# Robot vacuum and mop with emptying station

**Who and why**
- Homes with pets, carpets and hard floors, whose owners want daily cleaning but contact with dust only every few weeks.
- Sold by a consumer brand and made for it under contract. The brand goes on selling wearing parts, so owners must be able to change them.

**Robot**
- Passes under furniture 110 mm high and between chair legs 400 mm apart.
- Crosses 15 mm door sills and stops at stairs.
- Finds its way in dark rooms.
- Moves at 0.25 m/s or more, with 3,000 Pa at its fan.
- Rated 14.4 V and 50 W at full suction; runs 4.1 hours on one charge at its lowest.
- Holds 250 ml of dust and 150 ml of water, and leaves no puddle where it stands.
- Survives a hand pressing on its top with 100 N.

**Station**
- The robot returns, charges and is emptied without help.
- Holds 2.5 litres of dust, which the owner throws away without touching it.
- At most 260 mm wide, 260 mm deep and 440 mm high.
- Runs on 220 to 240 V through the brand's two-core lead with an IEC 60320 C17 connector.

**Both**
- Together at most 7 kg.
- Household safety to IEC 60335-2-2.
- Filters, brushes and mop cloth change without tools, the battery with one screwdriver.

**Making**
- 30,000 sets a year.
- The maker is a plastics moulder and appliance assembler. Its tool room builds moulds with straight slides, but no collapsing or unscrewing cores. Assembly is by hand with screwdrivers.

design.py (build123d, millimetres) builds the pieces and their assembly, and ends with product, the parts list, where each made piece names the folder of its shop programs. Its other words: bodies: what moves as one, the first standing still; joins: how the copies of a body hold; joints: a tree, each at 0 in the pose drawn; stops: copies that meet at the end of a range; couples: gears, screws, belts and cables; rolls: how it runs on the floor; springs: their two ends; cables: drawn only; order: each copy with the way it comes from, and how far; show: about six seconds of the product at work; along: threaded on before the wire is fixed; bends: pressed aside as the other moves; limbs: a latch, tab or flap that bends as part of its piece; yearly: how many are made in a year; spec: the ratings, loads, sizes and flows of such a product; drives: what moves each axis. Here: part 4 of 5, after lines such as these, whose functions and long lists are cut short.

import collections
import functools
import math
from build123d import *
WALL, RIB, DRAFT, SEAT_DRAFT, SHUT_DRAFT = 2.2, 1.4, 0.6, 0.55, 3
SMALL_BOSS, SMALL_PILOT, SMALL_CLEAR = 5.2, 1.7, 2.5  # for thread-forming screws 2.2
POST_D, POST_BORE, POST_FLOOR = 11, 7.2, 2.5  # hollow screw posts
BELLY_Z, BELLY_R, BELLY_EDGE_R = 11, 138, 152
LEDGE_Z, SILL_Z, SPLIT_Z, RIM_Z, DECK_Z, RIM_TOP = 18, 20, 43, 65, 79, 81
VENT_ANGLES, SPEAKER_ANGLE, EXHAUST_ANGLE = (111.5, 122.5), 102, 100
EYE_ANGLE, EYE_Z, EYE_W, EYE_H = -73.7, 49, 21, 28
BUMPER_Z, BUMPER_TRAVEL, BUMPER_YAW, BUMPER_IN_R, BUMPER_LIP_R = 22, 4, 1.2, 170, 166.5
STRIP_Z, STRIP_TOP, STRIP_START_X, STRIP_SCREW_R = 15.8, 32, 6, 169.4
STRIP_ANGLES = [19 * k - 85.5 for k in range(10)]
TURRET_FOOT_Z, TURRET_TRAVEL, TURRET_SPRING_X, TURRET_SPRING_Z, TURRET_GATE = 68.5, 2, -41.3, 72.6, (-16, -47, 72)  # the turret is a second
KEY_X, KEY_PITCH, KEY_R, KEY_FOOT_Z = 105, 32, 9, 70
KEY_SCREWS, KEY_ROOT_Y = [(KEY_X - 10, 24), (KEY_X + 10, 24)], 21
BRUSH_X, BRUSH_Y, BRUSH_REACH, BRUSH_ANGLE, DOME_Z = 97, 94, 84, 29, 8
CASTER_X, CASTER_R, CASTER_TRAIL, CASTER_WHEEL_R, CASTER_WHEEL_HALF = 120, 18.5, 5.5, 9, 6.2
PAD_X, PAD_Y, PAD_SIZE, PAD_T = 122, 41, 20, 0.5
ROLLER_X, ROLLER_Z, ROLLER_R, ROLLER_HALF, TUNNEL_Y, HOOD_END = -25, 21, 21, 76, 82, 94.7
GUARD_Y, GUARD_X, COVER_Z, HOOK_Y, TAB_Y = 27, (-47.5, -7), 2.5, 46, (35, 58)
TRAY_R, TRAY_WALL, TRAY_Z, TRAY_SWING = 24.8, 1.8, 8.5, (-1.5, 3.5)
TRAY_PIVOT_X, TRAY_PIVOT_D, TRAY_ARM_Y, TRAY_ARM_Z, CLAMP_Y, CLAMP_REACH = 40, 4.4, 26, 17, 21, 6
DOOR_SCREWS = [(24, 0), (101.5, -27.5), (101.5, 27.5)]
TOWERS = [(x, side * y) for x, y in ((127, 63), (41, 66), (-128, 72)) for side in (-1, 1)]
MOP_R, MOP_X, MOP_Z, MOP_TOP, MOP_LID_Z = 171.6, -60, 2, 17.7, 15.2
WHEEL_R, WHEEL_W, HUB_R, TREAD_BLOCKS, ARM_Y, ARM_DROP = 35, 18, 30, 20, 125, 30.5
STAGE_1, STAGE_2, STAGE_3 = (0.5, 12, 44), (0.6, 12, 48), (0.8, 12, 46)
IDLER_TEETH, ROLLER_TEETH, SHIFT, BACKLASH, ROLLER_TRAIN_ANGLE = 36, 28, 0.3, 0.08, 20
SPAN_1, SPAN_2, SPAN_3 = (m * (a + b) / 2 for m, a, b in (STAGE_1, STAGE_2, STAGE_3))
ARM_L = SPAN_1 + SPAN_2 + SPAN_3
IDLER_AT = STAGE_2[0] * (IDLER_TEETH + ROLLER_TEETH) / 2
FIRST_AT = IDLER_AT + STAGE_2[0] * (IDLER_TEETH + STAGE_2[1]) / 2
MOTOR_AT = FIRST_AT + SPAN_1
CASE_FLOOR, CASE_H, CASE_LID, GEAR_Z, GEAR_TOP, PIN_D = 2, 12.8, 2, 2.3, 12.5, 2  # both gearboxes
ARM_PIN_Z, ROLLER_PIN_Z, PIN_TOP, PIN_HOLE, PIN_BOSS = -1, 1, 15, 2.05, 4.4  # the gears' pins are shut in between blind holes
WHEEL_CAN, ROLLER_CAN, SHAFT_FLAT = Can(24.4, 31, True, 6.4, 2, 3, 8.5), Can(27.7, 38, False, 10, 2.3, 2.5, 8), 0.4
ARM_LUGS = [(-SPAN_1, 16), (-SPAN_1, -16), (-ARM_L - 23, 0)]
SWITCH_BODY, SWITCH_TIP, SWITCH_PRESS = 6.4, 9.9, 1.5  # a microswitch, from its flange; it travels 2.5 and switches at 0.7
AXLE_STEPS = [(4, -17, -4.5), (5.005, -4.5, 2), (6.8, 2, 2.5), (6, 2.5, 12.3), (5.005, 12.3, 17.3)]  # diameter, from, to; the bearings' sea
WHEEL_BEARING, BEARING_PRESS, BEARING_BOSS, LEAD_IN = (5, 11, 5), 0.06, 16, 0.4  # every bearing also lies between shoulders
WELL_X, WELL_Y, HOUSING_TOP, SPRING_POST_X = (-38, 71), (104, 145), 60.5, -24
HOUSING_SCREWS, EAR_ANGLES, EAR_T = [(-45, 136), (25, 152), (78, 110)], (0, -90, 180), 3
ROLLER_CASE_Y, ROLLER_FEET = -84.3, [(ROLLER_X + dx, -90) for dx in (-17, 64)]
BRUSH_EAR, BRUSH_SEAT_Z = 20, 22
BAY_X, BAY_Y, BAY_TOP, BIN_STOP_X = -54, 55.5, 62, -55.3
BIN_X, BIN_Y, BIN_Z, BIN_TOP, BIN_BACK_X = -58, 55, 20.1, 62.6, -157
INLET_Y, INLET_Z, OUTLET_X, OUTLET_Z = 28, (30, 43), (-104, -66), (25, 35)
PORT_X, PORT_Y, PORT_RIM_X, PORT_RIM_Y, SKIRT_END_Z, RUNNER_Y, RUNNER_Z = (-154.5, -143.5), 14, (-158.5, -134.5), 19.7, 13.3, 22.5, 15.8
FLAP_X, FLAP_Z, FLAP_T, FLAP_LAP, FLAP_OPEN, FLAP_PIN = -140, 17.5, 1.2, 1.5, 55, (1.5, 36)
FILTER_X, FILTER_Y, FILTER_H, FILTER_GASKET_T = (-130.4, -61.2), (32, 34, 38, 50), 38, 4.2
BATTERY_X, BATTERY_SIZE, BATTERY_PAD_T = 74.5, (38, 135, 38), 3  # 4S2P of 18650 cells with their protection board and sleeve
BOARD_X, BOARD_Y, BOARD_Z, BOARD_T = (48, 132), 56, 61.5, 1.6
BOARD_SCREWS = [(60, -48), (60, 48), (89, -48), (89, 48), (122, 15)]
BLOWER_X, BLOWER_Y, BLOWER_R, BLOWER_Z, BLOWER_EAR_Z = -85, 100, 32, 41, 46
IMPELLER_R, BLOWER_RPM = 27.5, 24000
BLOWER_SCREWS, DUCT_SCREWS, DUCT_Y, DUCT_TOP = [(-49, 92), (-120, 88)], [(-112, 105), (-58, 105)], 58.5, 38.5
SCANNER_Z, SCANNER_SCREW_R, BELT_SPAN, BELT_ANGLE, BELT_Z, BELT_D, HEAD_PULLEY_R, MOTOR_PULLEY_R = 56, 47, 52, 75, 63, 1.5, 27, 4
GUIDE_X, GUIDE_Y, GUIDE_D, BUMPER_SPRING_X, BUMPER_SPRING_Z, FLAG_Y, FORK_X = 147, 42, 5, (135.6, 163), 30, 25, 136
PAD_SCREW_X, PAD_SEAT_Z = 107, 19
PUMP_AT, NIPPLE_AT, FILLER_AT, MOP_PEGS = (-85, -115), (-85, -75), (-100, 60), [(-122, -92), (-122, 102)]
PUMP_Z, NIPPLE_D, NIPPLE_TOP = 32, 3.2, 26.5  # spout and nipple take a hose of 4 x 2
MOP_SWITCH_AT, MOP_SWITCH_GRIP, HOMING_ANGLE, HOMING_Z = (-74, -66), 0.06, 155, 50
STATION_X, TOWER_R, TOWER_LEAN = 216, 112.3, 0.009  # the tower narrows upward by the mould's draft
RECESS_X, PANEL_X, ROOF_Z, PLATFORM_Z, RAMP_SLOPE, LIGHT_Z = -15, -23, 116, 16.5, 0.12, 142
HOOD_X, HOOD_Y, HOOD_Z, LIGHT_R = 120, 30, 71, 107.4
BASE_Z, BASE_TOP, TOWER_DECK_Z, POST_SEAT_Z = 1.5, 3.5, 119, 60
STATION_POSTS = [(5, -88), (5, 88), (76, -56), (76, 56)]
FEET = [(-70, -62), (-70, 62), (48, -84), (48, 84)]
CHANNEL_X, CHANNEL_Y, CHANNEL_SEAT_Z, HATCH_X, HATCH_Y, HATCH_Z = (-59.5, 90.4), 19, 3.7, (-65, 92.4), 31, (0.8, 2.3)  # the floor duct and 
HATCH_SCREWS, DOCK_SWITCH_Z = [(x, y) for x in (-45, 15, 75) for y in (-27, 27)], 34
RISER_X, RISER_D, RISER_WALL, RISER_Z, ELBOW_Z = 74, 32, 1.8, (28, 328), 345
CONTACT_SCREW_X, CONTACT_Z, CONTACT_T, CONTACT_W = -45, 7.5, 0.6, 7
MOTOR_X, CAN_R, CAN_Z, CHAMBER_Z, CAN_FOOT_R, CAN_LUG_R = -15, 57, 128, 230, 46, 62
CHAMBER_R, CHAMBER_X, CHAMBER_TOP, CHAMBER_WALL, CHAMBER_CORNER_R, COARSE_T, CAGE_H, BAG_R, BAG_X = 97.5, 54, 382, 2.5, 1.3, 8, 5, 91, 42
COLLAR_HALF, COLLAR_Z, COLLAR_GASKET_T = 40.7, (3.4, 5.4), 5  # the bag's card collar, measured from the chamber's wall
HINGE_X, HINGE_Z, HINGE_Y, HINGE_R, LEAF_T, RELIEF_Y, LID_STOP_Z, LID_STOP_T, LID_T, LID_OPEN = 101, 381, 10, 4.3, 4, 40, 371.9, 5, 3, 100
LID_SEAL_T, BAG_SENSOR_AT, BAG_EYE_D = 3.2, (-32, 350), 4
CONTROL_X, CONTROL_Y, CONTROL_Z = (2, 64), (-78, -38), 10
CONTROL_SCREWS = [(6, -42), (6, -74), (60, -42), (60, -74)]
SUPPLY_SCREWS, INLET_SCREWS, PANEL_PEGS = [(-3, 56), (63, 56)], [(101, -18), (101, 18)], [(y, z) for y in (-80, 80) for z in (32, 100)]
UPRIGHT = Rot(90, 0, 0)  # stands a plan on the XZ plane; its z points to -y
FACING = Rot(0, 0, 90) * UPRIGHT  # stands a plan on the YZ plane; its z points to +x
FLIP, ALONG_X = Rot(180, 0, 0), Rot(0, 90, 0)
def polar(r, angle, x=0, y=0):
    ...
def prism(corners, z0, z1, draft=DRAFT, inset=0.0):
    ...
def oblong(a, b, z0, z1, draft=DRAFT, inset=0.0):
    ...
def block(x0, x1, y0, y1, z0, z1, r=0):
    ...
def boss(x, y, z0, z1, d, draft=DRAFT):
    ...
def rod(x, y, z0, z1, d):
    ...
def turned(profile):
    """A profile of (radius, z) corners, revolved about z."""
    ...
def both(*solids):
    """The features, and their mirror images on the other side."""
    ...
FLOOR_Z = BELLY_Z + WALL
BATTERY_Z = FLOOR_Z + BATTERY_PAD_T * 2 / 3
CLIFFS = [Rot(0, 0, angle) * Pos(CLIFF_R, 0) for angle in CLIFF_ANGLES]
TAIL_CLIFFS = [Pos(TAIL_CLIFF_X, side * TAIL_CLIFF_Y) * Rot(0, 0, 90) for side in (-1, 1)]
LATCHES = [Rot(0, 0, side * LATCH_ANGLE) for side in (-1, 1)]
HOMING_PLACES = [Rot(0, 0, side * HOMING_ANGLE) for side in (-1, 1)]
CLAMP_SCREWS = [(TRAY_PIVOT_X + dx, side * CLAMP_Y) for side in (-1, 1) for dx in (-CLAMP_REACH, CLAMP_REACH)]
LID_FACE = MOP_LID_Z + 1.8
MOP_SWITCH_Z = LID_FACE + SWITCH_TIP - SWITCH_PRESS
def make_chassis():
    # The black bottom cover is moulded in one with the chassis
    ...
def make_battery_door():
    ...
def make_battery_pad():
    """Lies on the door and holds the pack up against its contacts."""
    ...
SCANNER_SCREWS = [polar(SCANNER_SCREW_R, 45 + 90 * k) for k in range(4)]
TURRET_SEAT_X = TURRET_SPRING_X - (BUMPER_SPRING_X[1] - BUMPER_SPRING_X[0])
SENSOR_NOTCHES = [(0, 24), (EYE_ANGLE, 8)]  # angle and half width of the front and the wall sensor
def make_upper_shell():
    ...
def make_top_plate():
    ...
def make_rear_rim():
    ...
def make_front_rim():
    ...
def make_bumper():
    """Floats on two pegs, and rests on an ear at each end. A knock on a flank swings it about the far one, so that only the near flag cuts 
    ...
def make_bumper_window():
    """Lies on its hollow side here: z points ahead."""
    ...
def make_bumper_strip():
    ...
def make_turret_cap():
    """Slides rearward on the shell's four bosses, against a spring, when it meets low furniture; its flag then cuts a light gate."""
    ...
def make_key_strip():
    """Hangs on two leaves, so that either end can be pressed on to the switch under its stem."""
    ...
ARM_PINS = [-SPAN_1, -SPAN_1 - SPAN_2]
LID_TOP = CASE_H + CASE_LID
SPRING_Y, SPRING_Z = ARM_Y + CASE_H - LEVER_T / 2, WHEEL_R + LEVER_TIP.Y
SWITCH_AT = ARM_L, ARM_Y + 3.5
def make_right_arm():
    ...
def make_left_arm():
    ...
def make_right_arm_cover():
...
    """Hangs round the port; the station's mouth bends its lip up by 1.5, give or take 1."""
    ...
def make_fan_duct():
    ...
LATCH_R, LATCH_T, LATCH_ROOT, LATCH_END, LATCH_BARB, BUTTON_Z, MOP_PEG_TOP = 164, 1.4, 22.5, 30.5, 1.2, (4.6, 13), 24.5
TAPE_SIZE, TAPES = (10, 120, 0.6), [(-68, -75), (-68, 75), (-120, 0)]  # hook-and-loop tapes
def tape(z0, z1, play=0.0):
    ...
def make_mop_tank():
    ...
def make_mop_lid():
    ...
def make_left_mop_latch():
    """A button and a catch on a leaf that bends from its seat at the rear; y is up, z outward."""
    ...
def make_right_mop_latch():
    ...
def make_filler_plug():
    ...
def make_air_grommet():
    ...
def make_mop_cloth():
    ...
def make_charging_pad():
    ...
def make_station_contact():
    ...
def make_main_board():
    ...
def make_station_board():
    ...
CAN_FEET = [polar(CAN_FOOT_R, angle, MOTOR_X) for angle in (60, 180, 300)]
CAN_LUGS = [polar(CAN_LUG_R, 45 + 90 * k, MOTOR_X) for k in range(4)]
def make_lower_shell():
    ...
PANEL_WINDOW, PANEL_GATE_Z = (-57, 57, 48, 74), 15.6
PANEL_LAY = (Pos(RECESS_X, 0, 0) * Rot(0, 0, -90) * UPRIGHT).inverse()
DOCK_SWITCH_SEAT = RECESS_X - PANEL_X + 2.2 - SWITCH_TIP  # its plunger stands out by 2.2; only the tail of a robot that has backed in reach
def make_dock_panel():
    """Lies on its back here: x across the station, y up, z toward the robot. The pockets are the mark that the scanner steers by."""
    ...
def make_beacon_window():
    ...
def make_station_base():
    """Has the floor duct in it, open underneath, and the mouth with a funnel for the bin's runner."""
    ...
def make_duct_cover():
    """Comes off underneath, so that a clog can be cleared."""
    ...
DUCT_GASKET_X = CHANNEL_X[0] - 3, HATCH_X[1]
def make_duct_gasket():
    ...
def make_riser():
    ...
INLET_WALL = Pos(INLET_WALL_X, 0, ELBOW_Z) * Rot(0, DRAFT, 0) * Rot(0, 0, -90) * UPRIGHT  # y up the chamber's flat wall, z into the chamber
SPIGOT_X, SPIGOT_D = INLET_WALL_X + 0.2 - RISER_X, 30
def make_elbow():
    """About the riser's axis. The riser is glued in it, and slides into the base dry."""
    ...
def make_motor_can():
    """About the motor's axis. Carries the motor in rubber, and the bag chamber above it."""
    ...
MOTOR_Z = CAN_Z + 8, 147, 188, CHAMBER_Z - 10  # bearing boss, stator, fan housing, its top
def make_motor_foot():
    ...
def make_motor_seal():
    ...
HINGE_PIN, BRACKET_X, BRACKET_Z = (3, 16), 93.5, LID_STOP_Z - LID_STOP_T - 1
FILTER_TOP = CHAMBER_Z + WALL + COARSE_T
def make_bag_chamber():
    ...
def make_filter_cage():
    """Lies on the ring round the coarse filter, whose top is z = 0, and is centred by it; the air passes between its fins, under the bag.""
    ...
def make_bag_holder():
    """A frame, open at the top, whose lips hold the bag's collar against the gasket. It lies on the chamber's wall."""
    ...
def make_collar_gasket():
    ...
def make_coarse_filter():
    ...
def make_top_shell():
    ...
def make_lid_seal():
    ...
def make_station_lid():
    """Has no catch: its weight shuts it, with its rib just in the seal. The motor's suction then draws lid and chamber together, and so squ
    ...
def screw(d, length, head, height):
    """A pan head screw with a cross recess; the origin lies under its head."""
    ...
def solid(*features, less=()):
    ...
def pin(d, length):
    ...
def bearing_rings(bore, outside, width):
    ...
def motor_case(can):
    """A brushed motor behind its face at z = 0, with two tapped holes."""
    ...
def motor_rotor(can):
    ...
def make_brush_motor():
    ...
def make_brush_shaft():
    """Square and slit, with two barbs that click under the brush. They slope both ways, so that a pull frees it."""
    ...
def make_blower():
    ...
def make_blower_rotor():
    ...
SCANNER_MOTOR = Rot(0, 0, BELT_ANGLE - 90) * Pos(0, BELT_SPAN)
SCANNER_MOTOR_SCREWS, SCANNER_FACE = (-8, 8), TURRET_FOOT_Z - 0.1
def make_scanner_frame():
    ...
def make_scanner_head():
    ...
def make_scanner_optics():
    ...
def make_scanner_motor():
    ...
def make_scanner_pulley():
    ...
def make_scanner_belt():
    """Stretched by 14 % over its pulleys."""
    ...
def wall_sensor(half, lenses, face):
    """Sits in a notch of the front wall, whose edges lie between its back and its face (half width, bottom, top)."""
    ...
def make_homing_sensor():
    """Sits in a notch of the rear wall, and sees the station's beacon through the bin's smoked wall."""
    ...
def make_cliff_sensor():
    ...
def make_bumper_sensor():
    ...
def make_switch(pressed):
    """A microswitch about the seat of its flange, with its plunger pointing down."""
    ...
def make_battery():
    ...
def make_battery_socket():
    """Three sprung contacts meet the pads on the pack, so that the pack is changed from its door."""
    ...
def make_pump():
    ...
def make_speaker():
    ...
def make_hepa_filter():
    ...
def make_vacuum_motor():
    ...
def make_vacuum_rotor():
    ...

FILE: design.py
def make_bag():
    low, high = FILTER_TOP + CAGE_H, 381
    body = lambda inset: turned([(0, low + inset), (BAG_R - inset, low + inset, 12 - inset), (BAG_R - inset, high - inset, 12 - inset), (0, high - inset)]) & block(-100, BAG_X - inset, -100, 100, 0, 400)
    return solid(body(0), INLET_WALL * rod(0, 0, COLLAR_Z[1], 9.6, 44), INLET_WALL * block(-COLLAR_HALF, COLLAR_HALF, -COLLAR_HALF, 34, *COLLAR_Z, 3),
                 less=[body(1), INLET_WALL * rod(0, 0, 0, 12, SPIGOT_D)])


def eared(xs, ys, low, high, screws):
    """A unit on the station's base, with an ear for each of its screws."""
    x, y = sum(xs) / 2, sum(ys) / 2
    return solid(block(*xs, *ys, low, high, 2), *(oblong((sx, sy, 3), (x, y, 3), CONTROL_Z, CONTROL_Z + BOARD_T, 0) for sx, sy in screws), less=[rod(sx, sy, 0, 20, SMALL_CLEAR) for sx, sy in screws])


def make_mains_inlet():
    """The mouth and the two blades are those of IEC 60320 C18."""
    mouth = FACING * prism([(-12.25, 6.2), (12.25, 6.2), (12.25, 18.2), (7.7, 22.7), (-7.7, 22.7), (-12.25, 18.2)], 96, 113, 0)
    return solid(eared((94, 112), (-14, 14), 4.5, 24.5, INLET_SCREWS), less=[mouth - both(block(96, 111, 6, 8, 10.5, 14.5))])


# ================================================================ places
SIDES = {"right": -1, "left": 1}
HERE, STATION = Location(), Pos(STATION_X, 0, 0)
ARM_PLACES = [Pos(ARM_L, side * ARM_Y, WHEEL_R) * UPRIGHT for side in (-1, 1)]
GEARBOXES = [ARM_PLACES[0], ARM_PLACES[1] * FLIP]  # z points outward in both
AXLES = [box * Pos(-ARM_L, 0) for box in GEARBOXES]
ROLLER_BOX = Pos(ROLLER_X, ROLLER_CASE_Y, ROLLER_Z) * UPRIGHT
ROLLER = Pos(ROLLER_X, 0, ROLLER_Z)
ROLLER_MOTOR = ROLLER_BOX * TRAIN * Pos(MOTOR_AT, 0)
MOTORS = [*GEARBOXES, ROLLER_MOTOR]
BRUSHES = [Pos(BRUSH_X, side * BRUSH_Y) * Rot(0, 0, side * BRUSH_ANGLE) for side in (-1, 1)]
CASTER, BLOWER = Pos(CASTER_X, 0), Pos(BLOWER_X, BLOWER_Y)
CASTER_AXLE = CASTER * Pos(-CASTER_TRAIL, 0, CASTER_WHEEL_R) * UPRIGHT
PANEL = STATION * PANEL_LAY.inverse()
FLAP = Pos(FLAP_X, 0, FLAP_Z)
BUMPER_GATES = [*(Pos(FORK_X, side * FLAG_Y) for side in (-1, 1)), Pos(*TURRET_GATE) * Pos(0, 0, SILL_Z) * FLIP]
BUMPER_SPRINGS = [*((BUMPER_SPRING_X[0], side * GUIDE_Y, BUMPER_SPRING_Z) for side in (-1, 1)), (TURRET_SEAT_X, 0, TURRET_SPRING_Z)]
WINDOW_MIDDLE = (PANEL_WINDOW[2] + PANEL_WINDOW[3]) / 2
BOARD_TOP = BOARD_Z + BOARD_T
# The main board's sockets lie along its edges: the middle of each mouth, and the way that it faces
PLUGS = {name: (BOARD_X[0], y, 180) for name, y in (("right wheel", -38), ("roller", -26), ("pump", -18), ("rear", -7), ("scanner", 8.2), ("blower", 22.8), ("left wheel", 38))}
PLUGS |= {name: (x, -BOARD_Y, -90) for name, x in (("battery", BATTERY_X), ("right brush", 98), ("right cliff", 106.5), ("wall", 117))}
PLUGS |= {name: (x, BOARD_Y, 90) for name, x in (("speaker", 70), ("left cliff", 79.5), ("left brush", 98))}
PLUGS |= {name: (BOARD_X[1], y, 0) for name, y in (("dock", -38), ("front", -22))}
STATION_PLUGS = {"supply": (53, -58, 90), "contacts": (7, -58, 90), "beacon": (16, -43, 0), "bag": (28, -43, 0), "switch": (37, -43, 0), "light": (46, -43, 0)}


def filter_place(y):
    return Pos(sum(FILTER_X) / 2, y, BIN_FLOOR + FILTER_H / 2) * UPRIGHT


if __name__ == "__main__":
    big, small, motor_screw = screw(2.9, 9.5, 5.5, 2.4), screw(2.2, 6.5, 4.2, 1.8), screw(2.5, 5, 5, 2.1)
    short, wheel_motor_screw = screw(2.9, 8, 5.5, 2.4), screw(3, 5, 5.6, 2.4)
    arm_pin, roller_pin = pin(PIN_D, PIN_TOP - ARM_PIN_Z), pin(PIN_D, PIN_TOP - ROLLER_PIN_Z)
    caster_pin, hinge_pin = pin(PIN_D, CASTER_PIN_L), pin(*HINGE_PIN)
    wheel_inner, wheel_outer = bearing_rings(*WHEEL_BEARING)
    roller_inner, roller_outer = bearing_rings(*ROLLER_BEARING)
    wheel_motor, wheel_rotor = motor_case(WHEEL_CAN), motor_rotor(WHEEL_CAN)
    pinion, first_gear, second_gear, axle_gear = make_motor_pinion(), make_first_gear(), make_second_gear(), make_axle_gear()
    axle, hub, tyre, wheel_spring, pressed_switch = make_wheel_axle(), make_wheel_hub(), make_tyre(), make_wheel_spring(), make_switch(SWITCH_PRESS)
    brush_motor, brush_shaft, brush_hub, tuft, bristle_row = make_brush_motor(), make_brush_shaft(), make_brush_hub(), make_bristle_tuft(), make_bristle_row()
    cliff_sensor, bumper_sensor, bumper_spring, charging_pad = make_cliff_sensor(), make_bumper_sensor(), make_bumper_spring(), make_charging_pad()
    guard_wire, contact, foot = make_guard_wire(), make_station_contact(), solid(boss(0, 0, 0, -BASE_Z, 10, 20))
    tray_clamp, homing_sensor, hooks, loops = make_tray_clamp(), make_homing_sensor(), solid(tape(0, TAPE_SIZE[2])), solid(tape(-TAPE_SIZE[2], 0))
    clip = solid(ring(7, CLIP_D, CLIP_T), less=[prism([(0, -1.3), (4, -2), (4, 2), (0, 1.3)], 0, 1, 0)])
    lamp = solid(turned([(0, 0), (1.9, 0), (1.9, 1), (1.5, 1), (1.5, 5.16, 1.45), (0, 5.16)]), *(block(x - 0.25, x + 0.25, -0.25, 0.25, -4, 0) for x in (-1.25, 1.25)))
    assembly = Compound(children=[
        HERE * make_chassis(),  # Chassis-1
        HERE * make_upper_shell(),  # Upper shell-1
        HERE * make_top_plate(),  # Top plate-1
        HERE * make_rear_rim(),  # Rear rim-1
        HERE * make_front_rim(),  # Front rim-1
        HERE * make_bumper(),  # Bumper-1
        ALONG_X * make_bumper_window(),  # Bumper window-1
        HERE * make_bumper_strip(),  # Bumper strip-1
        *[Pos(*polar(STRIP_SCREW_R, angle), BUMPER_Z - 1.8) * FLIP * small for angle in STRIP_ANGLES],  # Strip screw
        *[Pos(*at) * ALONG_X * bumper_spring for at in BUMPER_SPRINGS],  # Bumper spring
        *[place * bumper_sensor for place in BUMPER_GATES],  # Bumper sensor
        *[place * Pos(0, 0, SILL_Z + 1.6) * small for place in BUMPER_GATES],  # Sensor screw
        *[Pos(x, y, BAY_TOP - POST_FLOOR) * FLIP * big for x, y in TOWERS],  # Shell screw

        HERE * make_turret_cap(),  # Turret cap-1
        HERE * make_key_strip(),  # Key strip-1
        *[Pos(x, y, KEY_FOOT_Z) * FLIP * small for x, y in KEY_SCREWS],  # Key screw
        HERE * make_scanner_frame(),  # Scanner frame-1
        HERE * make_scanner_head(),  # Scanner head-1
        HERE * make_scanner_optics(),  # Scanner optics-1
        SCANNER_MOTOR * make_scanner_motor(),  # Scanner motor-1
        SCANNER_MOTOR * make_scanner_pulley(),  # Scanner pulley-1
        HERE * make_scanner_belt(),  # Scanner belt-1
        *[Pos(x, y, SCANNER_FACE - 1.6) * FLIP * big for x, y in SCANNER_SCREWS],  # Scanner screw
        ARM_PLACES[0] * make_right_arm(),  # Right arm-1
        ARM_PLACES[1] * make_left_arm(),  # Left arm-1
        ARM_PLACES[0] * make_right_arm_cover(),  # Right arm cover-1
        ARM_PLACES[1] * make_left_arm_cover(),  # Left arm cover-1
        *[box * Pos(x, y, LID_TOP) * small for box in GEARBOXES for x, y in ARM_LUGS],  # Gearbox screw
        *[ROLLER_BOX * Pos(x, y, LID_TOP) * small for x, y in ROLLER_LUGS],  # Gearbox screw
        *[box * wheel_motor for box in GEARBOXES],  # Wheel motor
        *[box * wheel_rotor for box in GEARBOXES],  # Wheel motor rotor
        *[box * Pos(0, side * WHEEL_CAN.screw_r, CASE_FLOOR) * wheel_motor_screw for box in GEARBOXES for side in (-1, 1)],  # Wheel motor screw
        *[ROLLER_MOTOR * Pos(0, side * ROLLER_CAN.screw_r, CASE_FLOOR) * motor_screw for side in (-1, 1)],  # Motor screw
        *[SCANNER_MOTOR * Pos(x, 0, SCANNER_Z + 2) * motor_screw for x in SCANNER_MOTOR_SCREWS],  # Motor screw
        *[box * pinion for box in GEARBOXES],  # Motor pinion
        ROLLER_MOTOR * make_roller_pinion(),  # Roller pinion-1
        *[place * Pos(-SPAN_1, 0) * first_gear for place in MOTORS],  # First gear
        *[box * Pos(ARM_PINS[1], 0) * second_gear for box in GEARBOXES],  # Second gear
        *[box * Pos(x, 0, ARM_PIN_Z) * arm_pin for box in GEARBOXES for x in ARM_PINS],  # Gear pin
        *[ROLLER_BOX * Pos(x, y, ROLLER_PIN_Z) * roller_pin for x, y in ROLLER_PINS],  # Roller gear pin
        *[place * axle_gear for place in AXLES],  # Axle gear
        *[place * axle for place in AXLES],  # Wheel axle
        *[place * Pos(0, 0, z) * wheel_inner for place in AXLES for z in (-3, AXLE_STEPS[-1][1])],  # Wheel bearing inner ring
        *[place * Pos(0, 0, z) * wheel_outer for place in AXLES for z in (-3, AXLE_STEPS[-1][1])],  # Wheel bearing outer ring
        *[place * hub for place in AXLES],  # Wheel hub
        *[place * tyre for place in AXLES],  # Tyre
        HERE * make_right_wheel_housing(),  # Right wheel housing-1
        HERE * make_left_wheel_housing(),  # Left wheel housing-1
        *[Pos(x, side * y, WHEEL_R + EAR_T) * big for side in (-1, 1) for x, y in HOUSING_SCREWS],  # Housing screw
        *[Pos(WHEEL_SPRING_X[0], side * SPRING_Y, SPRING_Z) * ALONG_X * wheel_spring for side in (-1, 1)],  # Wheel spring
        *[Pos(SWITCH_AT[0], side * SWITCH_AT[1], HOUSING_TOP) * pressed_switch for side in (-1, 1)],  # Lift switch
        CASTER * make_caster_fork(),  # Caster fork-1
        CASTER * make_caster_stem(),  # Caster stem-1
        CASTER * Pos(0, 0, STEM_Z[2] + 0.02) * clip,  # Caster clip-1
        CASTER_AXLE * make_caster_wheel(),  # Caster wheel-1
        CASTER_AXLE * Pos(0, 0, -CASTER_PIN_L / 2) * caster_pin,  # Caster pin-1
        *[Pos(BRUSH_X, side * BRUSH_Y) * brush_motor for side in (-1, 1)],  # Side brush motor
        *[place * brush_shaft for place in BRUSHES],  # Side brush shaft
        *[Pos(BRUSH_X + x, side * BRUSH_Y, BRUSH_SEAT_Z + 1.6) * small for side in (-1, 1) for x in (-BRUSH_EAR, BRUSH_EAR)],  # Brush motor screw
        *[place * brush_hub for place in BRUSHES],  # Side brush hub
        *[place * Rot(0, 0, 120 * k) * tuft for place in BRUSHES for k in range(3)],  # Bristle tuft
        HERE * make_roller_tray(),  # Roller tray-1
        *[Pos(TRAY_PIVOT_X, side * CLAMP_Y, ROLLER_Z) * tray_clamp for side in (-1, 1)],  # Tray clamp
        *[Pos(x, y, ROLLER_Z + 2) * small for x, y in CLAMP_SCREWS],  # Clamp screw
        Pos(BOOT_X, 0, sum(INLET_Z) / 2) * FACING * FLIP * make_inlet_boot(),  # Inlet boot-1
        ROLLER * make_roller_core(),  # Roller core-1
        ROLLER * make_roller_blades(),  # Roller blades-1
        *[ROLLER * Rot(0, 120 * k, 0) * bristle_row for k in range(3)],  # Roller bristles
        ROLLER * Pos(0, ROLLER_HALF, 0) * UPRIGHT * roller_inner,  # Roller bearing inner ring-1
        ROLLER * Pos(0, ROLLER_HALF, 0) * UPRIGHT * roller_outer,  # Roller bearing outer ring-1
        ROLLER * Pos(0, CAP_END, 0) * UPRIGHT * make_roller_cap(),  # Roller cap-1
        HERE * make_roller_cover(),  # Roller cover-1
        *[Pos(0, side * GUARD_Y) * guard_wire for side in (-1, 1)],  # Guard wire
        Pos(LIP_X + 0.03, 0, 0) * FACING * make_roller_lip(),  # Roller lip-1
        ROLLER_BOX * make_roller_gear_case(),  # Roller gear case-1
        ROLLER_BOX * make_roller_gear_cover(),  # Roller gear cover-1
        ROLLER_BOX * TRAIN * make_roller_gear(),  # Roller gear-1
        ROLLER_BOX * TRAIN * Pos(IDLER_AT, 0) * make_idler_gear(),  # Idler gear-1
        ROLLER_MOTOR * motor_case(ROLLER_CAN),  # Roller motor-1
        ROLLER_MOTOR * motor_rotor(ROLLER_CAN),  # Roller motor rotor-1
        *[Pos(x, y, ROLLER_Z + 2.15) * small for x, y in ROLLER_FEET],  # Roller drive screw
        HERE * make_fan_duct(),  # Fan duct-1
        *[Pos(x, y, 29) * small for x, y in DUCT_SCREWS],  # Duct screw
        BLOWER * make_blower(),  # Blower-1
        BLOWER * make_blower_rotor(),  # Blower impeller-1
        *[Pos(x, y, BLOWER_EAR_Z + 2) * big for x, y in BLOWER_SCREWS],  # Blower screw
        BLOWER * Pos(0, 0, DUCT_TOP) * make_blower_gasket(),  # Blower gasket-1
        Pos(sum(OUTLET_X) / 2, DUCT_Y, sum(OUTLET_Z) / 2) * UPRIGHT * make_outlet_gasket(),  # Outlet gasket-1
        HERE * make_bin(),  # Bin-1
        HERE * make_bin_lid(),  # Bin lid-1
        Pos(BIN_X - 2.65, 0, sum(INLET_Z) / 2 + 1) * FACING * make_inlet_flap(),  # Inlet flap-1
        Pos(sum(BIN_GASKET_X) / 2, 0, BIN_TOP - BIN_GASKET_T) * make_bin_gasket(),  # Bin gasket-1
        FLAP * make_emptying_flap(),  # Emptying flap-1
        FLAP * make_flap_spring(),  # Flap spring-1
        FLAP * Pos(0, FLAP_PIN[1] / 2) * UPRIGHT * pin(*FLAP_PIN),  # Flap pin-1
        Pos(sum(PORT_RIM_X) / 2, 0, BIN_Z) * FLIP * make_port_seal(),  # Port seal-1
        filter_place(FILTER_Y[1]) * make_filter_grid(),  # Filter grid-1
        filter_place(FILTER_Y[2]) * make_filter_foam(),  # Filter foam-1
        filter_place(FILTER_Y[3]) * make_hepa_filter(),  # HEPA filter-1
        filter_place(FILTER_Y[3] + FILTER_GASKET_T) * make_filter_gasket(),  # Filter gasket-1
        Pos(BAY_X + 2, -42, BAY_TOP) * solid(block(-2, 2, -6, 6, 0, 4), block(0.03, 2, -6, 6, -6, 0)),  # Bin sensor-1
        HERE * make_mop_tank(),  # Mop tank-1
        HERE * make_mop_lid(),  # Mop lid-1
        HERE * make_mop_cloth(),  # Mop cloth-1
        *[Pos(*at, MOP_Z) * hooks for at in TAPES],  # Hook tape
        *[Pos(*at, MOP_Z) * loops for at in TAPES],  # Loop tape
        Pos(*MOP_SWITCH_AT, MOP_SWITCH_Z) * pressed_switch,  # Mop switch-1
        LATCHES[0] * Pos(LATCH_R, 0) * FACING * make_right_mop_latch(),  # Right mop latch-1
        LATCHES[1] * Pos(LATCH_R, 0) * FACING * make_left_mop_latch(),  # Left mop latch-1
        Pos(*FILLER_AT, LID_FACE) * make_filler_plug(),  # Filler plug-1
        Pos(*NIPPLE_AT, LID_FACE) * make_air_grommet(),  # Air grommet-1
        Pos(*PUMP_AT, PUMP_Z) * make_pump(),  # Pump-1
        *[Pos(PUMP_AT[0] + x, PUMP_AT[1], PUMP_Z + 1.6) * small for x in (-14, 14)],  # Pump screw
        Pos(BATTERY_X, 0, BATTERY_Z) * make_battery(),  # Battery-1
        Pos(BATTERY_X, 0, FLOOR_Z) * make_battery_pad(),  # Battery pad-1
        HERE * make_battery_socket(),  # Battery socket-1
        HERE * make_battery_door(),  # Battery door-1
        *[Pos(x, y, BELLY_Z + 0.8) * FLIP * small for x, y in DOOR_SCREWS],  # Door screw
        *[Pos(PAD_X, side * PAD_Y) * charging_pad for side in (-1, 1)],  # Charging pad
        *[Pos(PAD_SCREW_X, side * PAD_Y, PAD_SEAT_Z + PAD_T) * small for side in (-1, 1)],  # Pad screw
        Pos(sum(BOARD_X) / 2, 0, BOARD_Z) * make_main_board(),  # Main board-1
        *[Pos(x, y, BOARD_TOP) * short for x, y in BOARD_SCREWS],  # Board screw
        *[place * cliff_sensor for place in CLIFFS + TAIL_CLIFFS],  # Cliff sensor
        HERE * wall_sensor(SENSOR_NOTCHES[0][1], [(y, 51) for y in (-18, -6, 6, 18)], (25.5, 41.5, 60.5)),  # Front sensor-1
        Rot(0, 0, EYE_ANGLE) * wall_sensor(SENSOR_NOTCHES[1][1], [(-3, 47), (-3, 51)], (13, 35, 64)),  # Wall sensor-1
        *[place * homing_sensor for place in HOMING_PLACES],  # Homing sensor
        Rot(0, 0, SPEAKER_ANGLE) * Pos(162.12, 0, 42.6) * make_speaker(),  # Speaker-1
        STATION * make_station_base(),  # Station base-1
        *[STATION * Pos(x, y, BASE_Z) * foot for x, y in FEET],  # Foot
        STATION * make_lower_shell(),  # Station lower shell-1
        *[STATION * Pos(x, y, POST_SEAT_Z - POST_FLOOR) * FLIP * big for x, y in STATION_POSTS],  # Post screw
        STATION * make_top_shell(),  # Station upper shell-1
        PANEL * make_dock_panel(),  # Dock panel-1
        PANEL * Pos(0, WINDOW_MIDDLE, RECESS_X - PANEL_X - 0.5) * make_beacon_window(),  # Beacon window-1
        PANEL * Pos(0, WINDOW_MIDDLE, 1.5) * solid(block(-22, 22, -9, 9, 0, 4.5, 1)),  # Beacon-1
        PANEL * Pos(0, DOCK_SWITCH_Z, DOCK_SWITCH_SEAT) * FLIP * make_switch(0),  # Dock switch-1
        STATION * make_duct_cover(),  # Duct cover-1
        STATION * Pos(sum(DUCT_GASKET_X) / 2, 0, HATCH_Z[1]) * make_duct_gasket(),  # Duct gasket-1
        *[STATION * Pos(x, y, HATCH_Z[0] + 1.8) * FLIP * small for x, y in HATCH_SCREWS],  # Duct cover screw
        *[STATION * Pos(0, side * PAD_Y) * contact for side in (-1, 1)],  # Station contact
        *[STATION * Pos(CONTACT_SCREW_X, side * PAD_Y, CONTACT_Z + CONTACT_T) * small for side in (-1, 1)],  # Contact screw
        STATION * Pos(sum(CONTROL_X) / 2, sum(CONTROL_Y) / 2, CONTROL_Z) * make_station_board(),  # Station board-1
        STATION * eared((2, 58), (38, 74), 5, 35, SUPPLY_SCREWS),  # Power supply-1
        STATION * make_mains_inlet(),  # Mains inlet-1
        *[STATION * Pos(x, y, CONTROL_Z + BOARD_T) * small for x, y in CONTROL_SCREWS + SUPPLY_SCREWS + INLET_SCREWS],  # Base screw
        STATION * Pos(-LIGHT_R, 0, LIGHT_Z) * Rot(0, -90, 0) * lamp,  # Status light-1
        STATION * Pos(RISER_X, 0, RISER_Z[0]) * make_riser(),  # Riser-1
        STATION * Pos(RISER_X, 0) * make_elbow(),  # Elbow-1
        STATION * Pos(MOTOR_X, 0) * make_motor_can(),  # Motor can-1
        *[STATION * Pos(x, y, CAN_Z + WALL) * big for x, y in CAN_FEET],  # Can screw
        STATION * Pos(MOTOR_X, 0) * make_motor_foot(),  # Motor foot-1
        STATION * Pos(MOTOR_X, 0) * make_vacuum_motor(),  # Vacuum motor-1
        STATION * Pos(MOTOR_X, 0) * make_vacuum_rotor(),  # Vacuum motor rotor-1
        STATION * Pos(MOTOR_X, 0) * make_motor_seal(),  # Motor seal-1
        STATION * make_bag_chamber(),  # Bag chamber-1
        *[STATION * Pos(x, y, CHAMBER_Z + WALL) * big for x, y in CAN_LUGS],  # Chamber screw
        STATION * Pos(MOTOR_X, 0, CHAMBER_Z + WALL) * make_coarse_filter(),  # Coarse filter-1
        STATION * Pos(MOTOR_X, 0, FILTER_TOP) * make_filter_cage(),  # Filter cage-1
        STATION * INLET_WALL * make_bag_holder(),  # Bag holder-1
        STATION * INLET_WALL * make_collar_gasket(),  # Collar gasket-1
        STATION * make_bag(),  # Dust bag-1
        STATION * Pos(CHAMBER_X - 0.3, *BAG_SENSOR_AT) * solid(block(0, 4, -4, 4, -7, 7)),  # Bag sensor-1
        STATION * Pos(0, 0, CHAMBER_TOP + 2) * make_lid_seal(),  # Lid seal-1
        STATION * make_station_lid(),  # Station lid-1
        *[STATION * Pos(HINGE_X, y, HINGE_Z) * UPRIGHT * hinge_pin for y in (-HINGE_Y - 0.2, HINGE_Y + 0.2 + HINGE_PIN[1])],  # Hinge pin
    ])


# ================================================================ product
WHITE, BLACK, TURQUOISE, SILVER = "#ececec plastic", "#1c1c1e plastic", "#19b9d4 plastic", "#bfc1c4 paint"
UP, DOWN, AHEAD, ASTERN, LEFT, RIGHT = [0, 0, 1], [0, 0, -1], [1, 0, 0], [-1, 0, 0], [0, 1, 0], [0, -1, 0]
MADE = {
    ("PC-ABS V0", BLACK): ["Chassis", "Battery door", "Motor can"],
    ("ABS", WHITE): ["Upper shell", "Bumper", "Mop tank", "Mop lid", "Station lid"],
    ("ABS V0", WHITE): ["Station lower shell", "Station upper shell"],
    ("ABS V0", "light grey plastic"): ["Bag chamber", "Bag holder", "Filter cage"],
    ("ABS V0", BLACK): ["Station base", "Duct cover"],
    ("ABS", SILVER): ["Rear rim", "Front rim", "Turret cap"],
    ("ABS", BLACK): ["Bumper strip", "Right arm", "Left arm", "Right arm cover", "Left arm cover", "Right wheel housing", "Left wheel housing", "Wheel hub",
                     "Roller tray", "Tray clamp", "Roller cap", "Fan duct", "Emptying flap", "Elbow", "Dock panel"],
    ("ABS", TURQUOISE): ["Roller core", "Roller cover", "Side brush hub"],
    ("ABS", "#8d8d8f plastic"): ["Key strip"],
    ("PC", "#dedede plastic"): ["Top plate"],
    ("PC", "#a9a9ab plastic"): ["Beacon window"],
    ("PC", "#4a4a4d plastic"): ["Bin", "Bin lid"],
    ("acrylic", "#0e0e10 plastic"): ["Bumper window"],
    ("acetal (POM)", "white plastic"): ["First gear", "Axle gear", "Roller gear"],
    ("PA6", "#d9d2b6 plastic"): ["Motor pinion", "Roller pinion", "Second gear", "Idler gear"],
    ("acetal (POM)", TURQUOISE): ["Caster fork"],
    ("PA6", BLACK): ["Caster wheel", "Roller gear case", "Roller gear cover"],
    ("acetal (POM)", "#555557 plastic"): ["Right mop latch", "Left mop latch"],
    ("PP", "grey plastic"): ["Filter grid"],
    ("PVC", "grey plastic"): ["Riser"],
    ("rubber NR", "black rubber"): ["Tyre", "Motor foot", "Motor seal"],
    ("rubber EPDM", "black rubber"): ["Roller lip", "Inlet flap", "Inlet boot", "Port seal"],
    ("rubber EPDM", TURQUOISE): ["Roller blades"],
    ("silicone", TURQUOISE): ["Filler plug", "Air grommet"],
    ("foam", "dark grey foam"): ["Bin gasket", "Filter gasket", "Outlet gasket", "Blower gasket", "Filter foam", "Battery pad", "Coarse filter", "Lid seal", "Duct gasket", "Collar gasket"],
    ("fabric", "#35b6d2 fabric"): ["Mop cloth"],
    ("cold-heading steel C10C", "zinc steel"): ["Caster stem"],
    ("spring steel", "steel"): ["Wheel spring", "Bumper spring"],
    ("stainless steel 304", "stainless steel"): ["Wheel axle", "Guard wire"],
    ("stainless spring steel 301", "stainless steel"): ["Flap spring"],
    ("brass C260", "nickel"): ["Charging pad"],
    ("phosphor bronze", "nickel"): ["Station contact"],
    ("FR4", "green"): ["Main board", "Station board"],
}
STANDARD = {
    "TAPPING 2.9x9.5": ["Shell screw", "Scanner screw", "Housing screw", "Blower screw", "Post screw", "Can screw", "Chamber screw"],
    "TAPPING 2.9x8": ["Board screw"],
    "TAPPING 2.2x6.5": ["Strip screw", "Sensor screw", "Key screw", "Gearbox screw", "Brush motor screw", "Clamp screw", "Roller drive screw", "Duct screw", "Pump screw", "Door screw", "Pad screw",
                        "Contact screw", "Base screw", "Duct cover screw"],
    "ISO7045 M3x5": ["Wheel motor screw"], "ISO7045 M2.5x5": ["Motor screw"], "ISO2338 2x16": ["Gear pin"], "ISO2338 2x14": ["Roller gear pin"], "DIN6799 3.2": ["Caster clip"],
    "BEARING 685": ["Wheel bearing inner ring", "Wheel bearing outer ring"], "BEARING 688": ["Roller bearing inner ring", "Roller bearing outer ring"],
    "FOOT 10x1.5": ["Foot"], "LED 3": ["Status light"],
}
# Units that are sold whole: name -> its parts as (piece, finish, material, grams)
UNITS = {
    "brushed DC motor 370, 12 V 4 W 4600 rpm, with magnetic encoder and suppression capacitors": [("Wheel motor", "zinc steel", "steel", 38), ("Wheel motor rotor", "steel", "steel", 18)],
    "brushed DC motor 385, 14.4 V 9 W 10500 rpm, with suppression capacitors": [("Roller motor", "zinc steel", "steel", 52), ("Roller motor rotor", "steel", "steel", 24)],
    "brushed DC motor 300, 5 V 0.4 W 1750 rpm, with pulley and suppression capacitor": [("Scanner motor", "zinc steel", "steel", 15), ("Scanner pulley", BLACK, "acetal", 7)],
    "side brush gear motor 14.4 V 1.5 W, 50:1, 150 rpm, with suppression capacitors": [("Side brush motor", "#d8d5c8 plastic", "steel", 48), ("Side brush shaft", "white plastic", "acetal", 2)],
    f"brushless motor 14.4 V 30 W {BLOWER_RPM} rpm, with blower of 3300 Pa, driver and speed output": [("Blower", BLACK, "PC-ABS", 95), ("Blower impeller", "grey plastic", "PC-ABS", 35)],
    "laser scanner 360 degrees 5 V 1.5 W, with ball race, slotted ring encoder and inductive supply":
        [("Scanner frame", BLACK, "PC-ABS", 70), ("Scanner head", TURQUOISE, "PC-ABS", 62), ("Scanner optics", "#0e0e10 plastic", "PC", 8)],
    "vacuum motor 230 V 800 W 30000 rpm, double insulated, with fan, thermal cut-out and suppression": [("Vacuum motor", "zinc steel", "steel", 720), ("Vacuum motor rotor", "aluminium", "steel", 330)],
    "knurled pin 2 x 20": [("Caster pin", "steel", "steel", 0.5)],
    "knurled pin 3 x 16": [("Hinge pin", "steel", "steel", 0.9)],
    "knurled pin 1.5 x 36": [("Flap pin", "stainless steel", "stainless steel", 0.5)],
    "elastic belt 1.5 x 190": [("Scanner belt", "black rubber", "rubber", 0.6)],
    "lithium-ion battery pack 14.4 V 5.2 Ah, 4S2P 18650, with protection board and thermistor": [("Battery", "#2d62b8 plastic", "lithium-ion cells", 400)],

    "battery connector, 3 sprung contacts, 30 V 7 A": [("Battery socket", BLACK, "PA6 V0", 2)],
    "diaphragm air pump 5 V 0.5 W": [("Pump", "light grey plastic", "ABS", 16)],
    "speaker 20 mm 8 ohm 1 W": [("Speaker", BLACK, "steel", 4)],
    "infrared cliff sensor 3.3 V": [("Cliff sensor", "#0e0e10 plastic", "PC", 3)],
    "infrared obstacle sensor and docking receiver 3.3 V": [("Front sensor", "#0e0e10 plastic", "PC", 8)],
    "time-of-flight wall sensor 3.3 V": [("Wall sensor", "#2a2a2c plastic", "PC", 3)],
    "slotted light gate 3.3 V": [("Bumper sensor", BLACK, "PC", 1.5)],
    "microswitch 30 V 1 A, plunger travel 2.5": [("Lift switch", BLACK, "PBT", 1)],
    "splash-proof microswitch 30 V 1 A, plunger travel 2.5": [("Mop switch", BLACK, "PBT", 1)],
    "dust-tight microswitch 30 V 1 A, plunger travel 2.5": [("Dock switch", BLACK, "PBT", 1)],
    "infrared docking receiver 3.3 V": [("Homing sensor", "#0e0e10 plastic", "PC", 2)],
    "reflex light sensor 3.3 V": [("Bin sensor", BLACK, "PC", 1)],
    "pulsed reflex light sensor 5 V 2 mA, open collector, potted, range 12 mm": [("Bag sensor", BLACK, "PC", 1)],
    "infrared homing beacon 5 V 0.2 W": [("Beacon", BLACK, "PC", 6)],
    "enclosed class II power supply 230 V to 24 V 1.25 A, with fuse T6.3 A and motor relay 10 A": [("Power supply", BLACK, "PC V0", 140)],
    "mains inlet IEC C18 250 V 10 A": [("Mains inlet", BLACK, "PA6 V0", 9)],
    "hook-and-loop tape 10 x 120": [("Hook tape", "white fabric", "fabric", 0.4), ("Loop tape", "white fabric", "fabric", 0.4)],
    "nylon bristle tuft, set 10 degrees down": [("Bristle tuft", BLACK, "nylon bristles", 0.8)],
    "nylon bristle strip": [("Roller bristles", BLACK, "nylon bristles", 2.5)],
    "HEPA filter H13 69 x 38 x 12": [("HEPA filter", "white paper", "paper", 9)],
    "dust bag 3 litres, nonwoven, with card collar": [("Dust bag", "white fabric", "fabric", 28)],
}
pieces = {name: {"folder": name.lower().replace(" ", "_"), "material": material, "finish": finish} for (material, finish), names in MADE.items() for name in names}
pieces |= {name: {"bought": size} for size, names in STANDARD.items() for name in names}
pieces |= {name: {"bought": unit, "finish": finish, "material": material, "grams": grams} for unit, parts in UNITS.items() for name, finish, material, grams in parts}
for name, d, pitch, depth, holes in (("Wheel motor", WHEEL_CAN.thread, 0.5, 4, [(0, side * WHEEL_CAN.screw_r, 0) for side in (-1, 1)]),
                                     ("Roller motor", ROLLER_CAN.thread, 0.45, 4, [(0, side * ROLLER_CAN.screw_r, 0) for side in (-1, 1)]),
                                     ("Scanner motor", 2.5, 0.45, 3.5, [(x, 0, SCANNER_Z) for x in SCANNER_MOTOR_SCREWS])):
    pieces[name]["threads"] = [{"male": False, "d": d, "pitch": pitch, "from": [x, y, z], "to": [x, y, z - depth]} for x, y, z in holes]
pieces["Station contact"]["flexible"] = True


def n(name, *numbers):
    return [f"{name}-{k}" for k in numbers]


def upto(name, count):
    return n(name, *range(1, count + 1))


def one(*names):
    return [f"{name}-1" for name in names]


def put(copies, way=None, travel=40):
    step = {"put": [copies] if isinstance(copies, str) else copies}
    return step | {"from": way, "travel": travel} if way else step


def group(name, *steps):
    return {"group": name, "steps": list(steps)}


def hinge(name, on, at, axis, **more):
    return {"name": name, "type": "hinge", "on": on, "moves": name, "at": list(at), "axis": axis, **more}


def mesh(follows, drive, ratio, follower, driver):
    return {"follows": follows, "drive": drive, "ratio": -ratio, "between": [follower, driver]}


def bearing(k):
    return n("Wheel bearing inner ring", k) + n("Wheel bearing outer ring", k)


BUMPER_SWUNG = round(GUIDE_Y * math.sin(math.radians(BUMPER_YAW)), 2)  # how far its middle has gone back when it has swung about one peg
roller_axis = lambda r: (*(ROLLER_BOX * TRAIN * Pos(r, 0, 7)).position,)
bodies = {
    "robot": ["Chassis-1"],
    "bumper": one("Bumper", "Front rim", "Bumper window", "Bumper strip") + upto("Strip screw", len(STRIP_ANGLES)),
    "turret": ["Turret cap-1"],
    "bin": one("Bin", "Bin lid", "Bin gasket", "Inlet flap", "Flap pin", "Flap spring", "Port seal", "Filter grid", "Filter foam", "HEPA filter", "Filter gasket"), "emptying flap": ["Emptying flap-1"],
    "tray": one("Roller tray", "Inlet boot", "Roller gear case", "Roller gear cover", "Roller motor", "Roller cover", "Roller lip", "Roller cap", "Roller bearing inner ring")
    + n("Gearbox screw", 7, 8, 9) + upto("Motor screw", 2) + upto("Roller gear pin", 2) + upto("Roller drive screw", 2) + upto("Guard wire", 2),
    "caster": one("Caster fork", "Caster stem", "Caster clip", "Caster pin"), "caster wheel": ["Caster wheel-1"],
    "roller": one("Roller core", "Roller blades", "Roller bearing outer ring", "Roller gear") + upto("Roller bristles", 3),
    "roller idler": ["Idler gear-1"], "roller first gear": ["First gear-3"], "roller motor": one("Roller motor rotor", "Roller pinion"),
    "scanner": one("Scanner head", "Scanner optics"), "scanner motor": ["Scanner pulley-1"], "blower": ["Blower impeller-1"],
    "station": one("Station base", "Station lower shell", "Station upper shell", "Dock panel", "Beacon window", "Beacon", "Dock switch", "Duct cover", "Duct gasket", "Station board", "Power supply",
                   "Mains inlet", "Status light", "Riser", "Elbow", "Motor can", "Motor foot", "Vacuum motor", "Motor seal", "Bag chamber", "Bag holder", "Collar gasket", "Coarse filter", "Filter cage", "Dust bag", "Bag sensor", "Lid seal")
    + upto("Duct cover screw", len(HATCH_SCREWS)) + upto("Foot", 4) + upto("Post screw", 4) + upto("Station contact", 2) + upto("Contact screw", 2) + upto("Base screw", 8) + upto("Can screw", 3) + upto("Chamber screw", 4),
    "station fan": ["Vacuum motor rotor-1"], "lid": ["Station lid-1"] + upto("Hinge pin", 2),
}
joints = [
    {"name": "bumper", "type": "turn-slide", "on": "robot", "moves": "bumper", "at": [GUIDE_X, 0, BUMPER_Z + 1], "axis": ASTERN, "about": UP,
     "range": {"slide": [0, BUMPER_TRAVEL], "turn": [-BUMPER_YAW, BUMPER_YAW]}, "after": {"bumper.slide": BUMPER_SWUNG}},
    {"name": "turret", "type": "slide", "on": "robot", "moves": "turret", "at": [0, 0, TURRET_FOOT_Z + 1], "axis": ASTERN, "range": [0, TURRET_TRAVEL]},
    {"name": "bin", "type": "slide", "on": "robot", "moves": "bin", "at": [-110, 0, 40], "axis": ASTERN, "range": [0, 125], "comes_out": True, "after": {"bin latch": BIN_LATCH_SWING}},
    hinge("emptying flap", "bin", FLAP.position, RIGHT, range=[0, FLAP_OPEN]),
    hinge("caster", "robot", (CASTER_X, 0, 30), UP), hinge("caster wheel", "caster", CASTER_AXLE.position, LEFT),
    hinge("tray", "robot", (TRAY_PIVOT_X, 0, ROLLER_Z), LEFT, range=list(TRAY_SWING), holds_by="load", lifted=True),
    hinge("roller", "tray", ROLLER.position, LEFT), hinge("roller idler", "tray", roller_axis(IDLER_AT), LEFT),
    hinge("roller first gear", "tray", roller_axis(FIRST_AT), LEFT), hinge("roller motor", "tray", roller_axis(MOTOR_AT), LEFT),
    hinge("scanner", "robot", (0, 0, BELT_Z), UP), hinge("scanner motor", "robot", (*polar(BELT_SPAN, BELT_ANGLE), BELT_Z), UP), hinge("blower", "robot", (BLOWER_X, BLOWER_Y, BLOWER_Z + 18), UP),
    # No guide joins the robot to the station: both stand free, and the robot steers in, nose first to charge and rear first to be emptied; this slide is their distance
    {"name": "dock", "type": "slide", "on": "robot", "moves": "station", "at": [CASTER_X, 0, 6], "axis": AHEAD, "range": [0, 450], "comes_out": True},
    hinge("station fan", "station", (STATION_X + MOTOR_X, 0, MOTOR_Z[2]), UP),
    hinge("lid", "station", (STATION_X + HINGE_X, 0, HINGE_Z), LEFT, range=[0, LID_OPEN], holds_by="hand"),
]
couples = [
    mesh("roller idler", "roller", ROLLER_TEETH / IDLER_TEETH, "Idler gear-1", "Roller gear-1"),
    mesh("roller first gear", "roller idler", IDLER_TEETH / STAGE_2[1], "First gear-3", "Idler gear-1"),
    mesh("roller motor", "roller first gear", STAGE_1[2] / STAGE_1[1], "Roller pinion-1", "First gear-3"),
    {"follows": "scanner motor", "drive": "scanner", "between": ["Scanner pulley-1", "Scanner head-1"], "belt": "Scanner belt-1"},
]
# Wheels 56:1, 82 rpm, 0.3 m/s. Roller 8.6:1, 1230 rpm. Scanner 5.8:1, 300 rpm.
drives = [
    {"joint": "roller", "by": one("Roller motor", "Roller motor rotor"), "rated": 0.05, "peak": 0.2, "speed": 7300},
    {"joint": "scanner", "by": one("Scanner motor", "Scanner pulley"), "rated": 0.004, "peak": 0.012, "speed": 1800},
    {"joint": "blower", "by": one("Blower", "Blower impeller"), "rated": 0.009, "peak": 0.02, "speed": 6 * BLOWER_RPM},
    {"joint": "station fan", "by": one("Vacuum motor", "Vacuum motor rotor"), "rated": 0.16, "peak": 0.4, "speed": 180000},
]
joins = [
    *([f"{a}-1", f"{b}-1", how] for a, b, how in (
        ("Top plate", "Upper shell", "glue"), ("Rear rim", "Upper shell", "glue"), ("Front rim", "Bumper", "glue"), ("Bumper window", "Bumper", "glue"),
        ("Scanner optics", "Scanner head", "glue"), ("Bin sensor", "Chassis", "glue"), ("Mop switch", "Chassis", "press"), ("Battery socket", "Chassis", "glue"), ("Battery pad", "Battery door", "glue"),
        ("Speaker", "Chassis", "glue"), ("Caster stem", "Caster fork", "press"), ("Caster pin", "Caster fork", "press"),
        ("Roller blades", "Roller core", "press"), ("Roller bearing outer ring", "Roller core", "press"), ("Roller bearing inner ring", "Roller cap", "press"),
        ("Roller pinion", "Roller motor rotor", "press"), ("Roller cover", "Roller tray", "snap"), ("Roller lip", "Roller cover", "glue"), ("Inlet boot", "Roller tray", "glue"),
        ("Outlet gasket", "Fan duct", "glue"), ("Blower gasket", "Fan duct", "glue"),
        ("Bin lid", "Bin", "snap"), ("Bin gasket", "Bin lid", "glue"), ("Filter gasket", "HEPA filter", "glue"), ("Flap pin", "Bin", "press"), ("Port seal", "Bin", "glue"),
        ("Inlet flap", "Bin", "glue"),  # only along the tab behind its root
        ("Mop lid", "Mop tank", "weld"), ("Filler plug", "Mop lid", "press"), ("Air grommet", "Mop lid", "press"),
        ("Duct gasket", "Duct cover", "glue"), ("Riser", "Elbow", "glue"), ("Elbow", "Bag chamber", "glue"),
        ("Dock panel", "Station lower shell", "glue"), ("Beacon window", "Dock panel", "glue"), ("Beacon", "Dock panel", "glue"), ("Dock switch", "Dock panel", "glue"), ("Status light", "Station lower shell", "glue"),
        ("Motor foot", "Vacuum motor", "press"), ("Motor seal", "Vacuum motor", "press"), ("Bag sensor", "Bag chamber", "glue"), ("Lid seal", "Bag chamber", "glue"),
        ("Filter cage", "Bag chamber", "rests"), ("Dust bag", "Filter cage", "rests"), ("Bag holder", "Bag chamber", "glue"), ("Collar gasket", "Bag chamber", "glue"))),
    *([copy, "Chassis-1", "press"] for copy in upto("Cliff sensor", 5)), *([copy, "Roller cover-1", "glue"] for copy in upto("Guard wire", 2)),
    *([copy, "Roller blades-1", "glue"] for copy in upto("Roller bristles", 3)),  # a drop keeps each strip from creeping along its dovetail
    *([copy, "Chassis-1", "snap"] for copy in one("Right mop latch", "Left mop latch")),
    *([copy, "Mop tank-1", "glue"] for copy in upto("Hook tape", len(TAPES))), *([copy, "Mop cloth-1", "sew"] for copy in upto("Loop tape", len(TAPES))),
    *([copy, "Station base-1", "glue"] for copy in upto("Foot", 4)), *([copy, "Station lid-1", "press"] for copy in upto("Hinge pin", 2)),
]
stops = [{"joint": joint, "at": at, "between": one(*pair)} for joint, ends, pair in (
    ("bumper.slide", (0, BUMPER_TRAVEL), ("Bumper", "Chassis")), ("turret", (0, TURRET_TRAVEL), ("Turret cap", "Upper shell")), ("tray", TRAY_SWING, ("Roller tray", "Chassis")),
    ("bin", (0,), ("Bin", "Chassis")), ("emptying flap", (0, FLAP_OPEN), ("Emptying flap", "Bin")),
    ("lid", (0,), ("Station lid", "Station upper shell")), ("lid", (LID_OPEN,), ("Station lid", "Bag chamber"))) for at in ends]
springs = [{"copy": "Bumper spring-3", "from": ["robot", list(BUMPER_SPRINGS[2])], "to": ["turret", [TURRET_SPRING_X, 0, TURRET_SPRING_Z]]},
           {"copy": "Flap spring-1", **{end: [body, list(FLAP.position + flap_leg(k)[1])] for k, (end, body) in enumerate((("from", "bin"), ("to", "emptying flap")))}}]
limbs = [{"name": "bin latch", "of": "Bin lid-1", "box": [[-175, -CUP_Y - 0.5, CUP_Z - 2], [CUP_X[1] + 0.6, BIN_LATCH_ROOT - 4, 68]], "at": [-164, BIN_LATCH_ROOT, BIN_TOP + 1], "axis": AHEAD, "range": [0, BIN_LATCH_SWING]},
         {"name": "keys", "of": "Key strip-1", "box": [[KEY_X - 26, -10, BOARD_TOP], [KEY_X + 26, KEY_ROOT_Y - 1, 82]], "at": [KEY_X, KEY_ROOT_Y - 1, KEY_FOOT_Z + 0.6], "axis": AHEAD, "range": [0, 1.2]},
         {"name": "inlet flap", "of": "Inlet flap-1", "box": [[-31, -12, -1], [31, 5.5, 2]], "at": [BIN_X - 2.4, 0, INLET_Z[1] + 0.5], "axis": LEFT, "range": [0, INLET_FLAP_SWING]}]
modules = []

for k, (hand, side) in enumerate(SIDES.items(), 1):
    out, inward, y = [0, side, 0], [0, -side, 0], side * (ARM_Y + 7)
    arm, cover, housing = (f"{hand.title()} {name}-1" for name in ("arm", "arm cover", "wheel housing"))
    motor, rotor, pinion_k, first_k, second_k, gear_k, axle_k, hub_k, tyre_k = (
        f"{name}-{k}" for name in ("Wheel motor", "Wheel motor rotor", "Motor pinion", "First gear", "Second gear", "Axle gear", "Wheel axle", "Wheel hub", "Tyre"))
    pair, trio = (2 * k - 1, 2 * k), (3 * k - 2, 3 * k - 1, 3 * k)
    bodies |= {
        f"{hand} arm": [arm, cover, motor, *n("Gearbox screw", *trio), *n("Wheel motor screw", *pair), *n("Gear pin", *pair), *n("Wheel bearing outer ring", *pair)],
        f"{hand} wheel": [hub_k, tyre_k, axle_k, gear_k, *n("Wheel bearing inner ring", *pair)],
        f"{hand} second gear": [second_k], f"{hand} first gear": [first_k], f"{hand} motor": [rotor, pinion_k],
        f"{hand} brush": [f"Side brush shaft-{k}", f"Side brush hub-{k}", *n("Bristle tuft", *trio)]}
    joints += [hinge(f"{hand} arm", "robot", (ARM_L, y, WHEEL_R), RIGHT, range=[0, ARM_DROP], lifted=True),
               *(hinge(f"{hand} {name}", f"{hand} arm", (ARM_L + x, y, WHEEL_R), LEFT) for name, x in (("wheel", -ARM_L), ("second gear", ARM_PINS[1]), ("first gear", ARM_PINS[0]), ("motor", 0))),
               hinge(f"{hand} brush", "robot", (BRUSH_X, side * BRUSH_Y, 15), [0, 0, -side])]
    couples += [mesh(f"{hand} second gear", f"{hand} wheel", STAGE_3[2] / STAGE_3[1], second_k, gear_k),
                mesh(f"{hand} first gear", f"{hand} second gear", STAGE_2[2] / STAGE_2[1], first_k, second_k),
                mesh(f"{hand} motor", f"{hand} first gear", STAGE_1[2] / STAGE_1[1], pinion_k, first_k)]
    drives += [{"joint": f"{hand} wheel", "by": [motor, rotor], "rated": 0.2, "peak": 0.5, "speed": 490},
               {"joint": f"{hand} brush", "by": [f"Side brush motor-{k}", f"Side brush shaft-{k}"], "rated": 0.03, "peak": 0.1, "speed": 900}]
    stops += [{"joint": f"{hand} arm", "at": at, "between": [arm, housing]} for at in (0, ARM_DROP)]
    springs += [{"copy": f"Wheel spring-{k}", "from": ["robot", [WHEEL_SPRING_X[0], side * SPRING_Y, SPRING_Z]], "to": [f"{hand} arm", [WHEEL_SPRING_X[1], side * SPRING_Y, SPRING_Z]]},
                {"copy": f"Bumper spring-{k}", "from": ["robot", [BUMPER_SPRING_X[0], side * GUIDE_Y, BUMPER_SPRING_Z]], "to": ["bumper", [BUMPER_SPRING_X[1], side * GUIDE_Y, BUMPER_SPRING_Z]]}]
    leaf_y = sorted((side * (LEAF_ROOT_Y + 1), side * (TAB_Y[1] + 0.5)))
    limbs += [{"name": f"{hand} cover catch", "of": "Roller cover-1", "box": [[CATCH_X[0] - 4, leaf_y[0], 0], [CATCH_X[0] + 2.5, leaf_y[1], 13]],
               "at": [CATCH_X[0] + 1, side * LEAF_ROOT_Y, TRAY_Z], "axis": [0, 0, -side], "range": [0, LEAF_SWING]}]
    joins += [[a, b, "press"] for a, b in ((pinion_k, rotor), (gear_k, axle_k), (hub_k, axle_k), (tyre_k, hub_k), (f"Lift switch-{k}", housing),
                                           (bearing(pair[0])[1], arm), (bearing(pair[1])[1], cover), *((inner, axle_k) for inner in n("Wheel bearing inner ring", *pair)))]
    joins += [[f"Side brush hub-{k}", f"Side brush shaft-{k}", "snap"], *([copy, f"Side brush hub-{k}", "glue"] for copy in n("Bristle tuft", *trio))]
    modules += [
        group(f"{hand} cover", put(cover), put(bearing(pair[1]), inward, 12)), group(f"{hand} tyre", put(hub_k), put(tyre_k, out, 25)),
        group(f"{hand} module", put(arm), put(bearing(pair[0]), out, 25), put([motor, rotor], inward, 45), put(n("Wheel motor screw", *pair), out, 20), put(pinion_k, out, 20),
              put(n("Gear pin", *pair), out, 20), put(axle_k, out, 40), put(gear_k, out, 25), put(first_k, out, 20), put(second_k, out, 20),
              put(f"@{hand} cover", out, 15), put(n("Gearbox screw", *trio), out, 15), put(f"@{hand} tyre", inward, 45)),
        group(f"{hand} side brush", put(f"Side brush hub-{k}"), put(n("Bristle tuft", *trio), UP, 12))]

order = [
    *modules,
    group("roller drive", put("Roller gear case-1"), put(one("Roller motor", "Roller motor rotor"), LEFT, 15), put(upto("Motor screw", 2), RIGHT, 20), put("Roller pinion-1", RIGHT, 20),
          put(upto("Roller gear pin", 2), RIGHT, 20), put("First gear-3", RIGHT, 20), put("Roller gear-1", RIGHT, 20), put("Idler gear-1", RIGHT, 20),
          put("Roller gear cover-1", RIGHT, 10), put(n("Gearbox screw", 7, 8, 9), RIGHT, 15)),
    group("caster", put("Caster fork-1"), put("Caster stem-1", DOWN, 40), put("Caster wheel-1", DOWN, 25), put("Caster pin-1", LEFT, 35)),
    group("duct", put("Fan duct-1"), put("Outlet gasket-1", RIGHT, 10), put("Blower gasket-1", UP, 10)),
    group("bumper", put("Bumper-1"), put("Bumper window-1", AHEAD, 70)),
    group("scanner", put(one("Scanner frame", "Scanner head", "Scanner optics")), put(one("Scanner motor", "Scanner pulley"), DOWN, 20), put(n("Motor screw", 3, 4), UP, 15),
          {"put": ["Scanner belt-1"], "in_place": "wound"}),  # the belt is endless and is stretched on
    group("top", put("Upper shell-1"), put("Bumper sensor-3", DOWN, 65), put("Sensor screw-3", DOWN, 65), put("Bumper spring-3", DOWN, 65), put("Turret cap-1", DOWN, 85),
          put("@scanner", DOWN, 80), put(upto("Scanner screw", 4), DOWN, 60), put("Key strip-1", DOWN, 65),
          put(upto("Key screw", 2), DOWN, 60), put("Rear rim-1", UP, 25), put("Top plate-1", UP, 30)),
    group("roller", put("Roller core-1"), put("Roller blades-1", LEFT, 165),
          *(put(copy, LEFT, 2 * ROLLER_HALF) | {"lead": ROW_LENGTH * 360 / ROLLER_TWIST, "at": list(ROLLER.position)} for copy in upto("Roller bristles", 3)),
          put(one("Roller bearing inner ring", "Roller bearing outer ring"), LEFT, 15), put("Roller cap-1", LEFT, 15)),
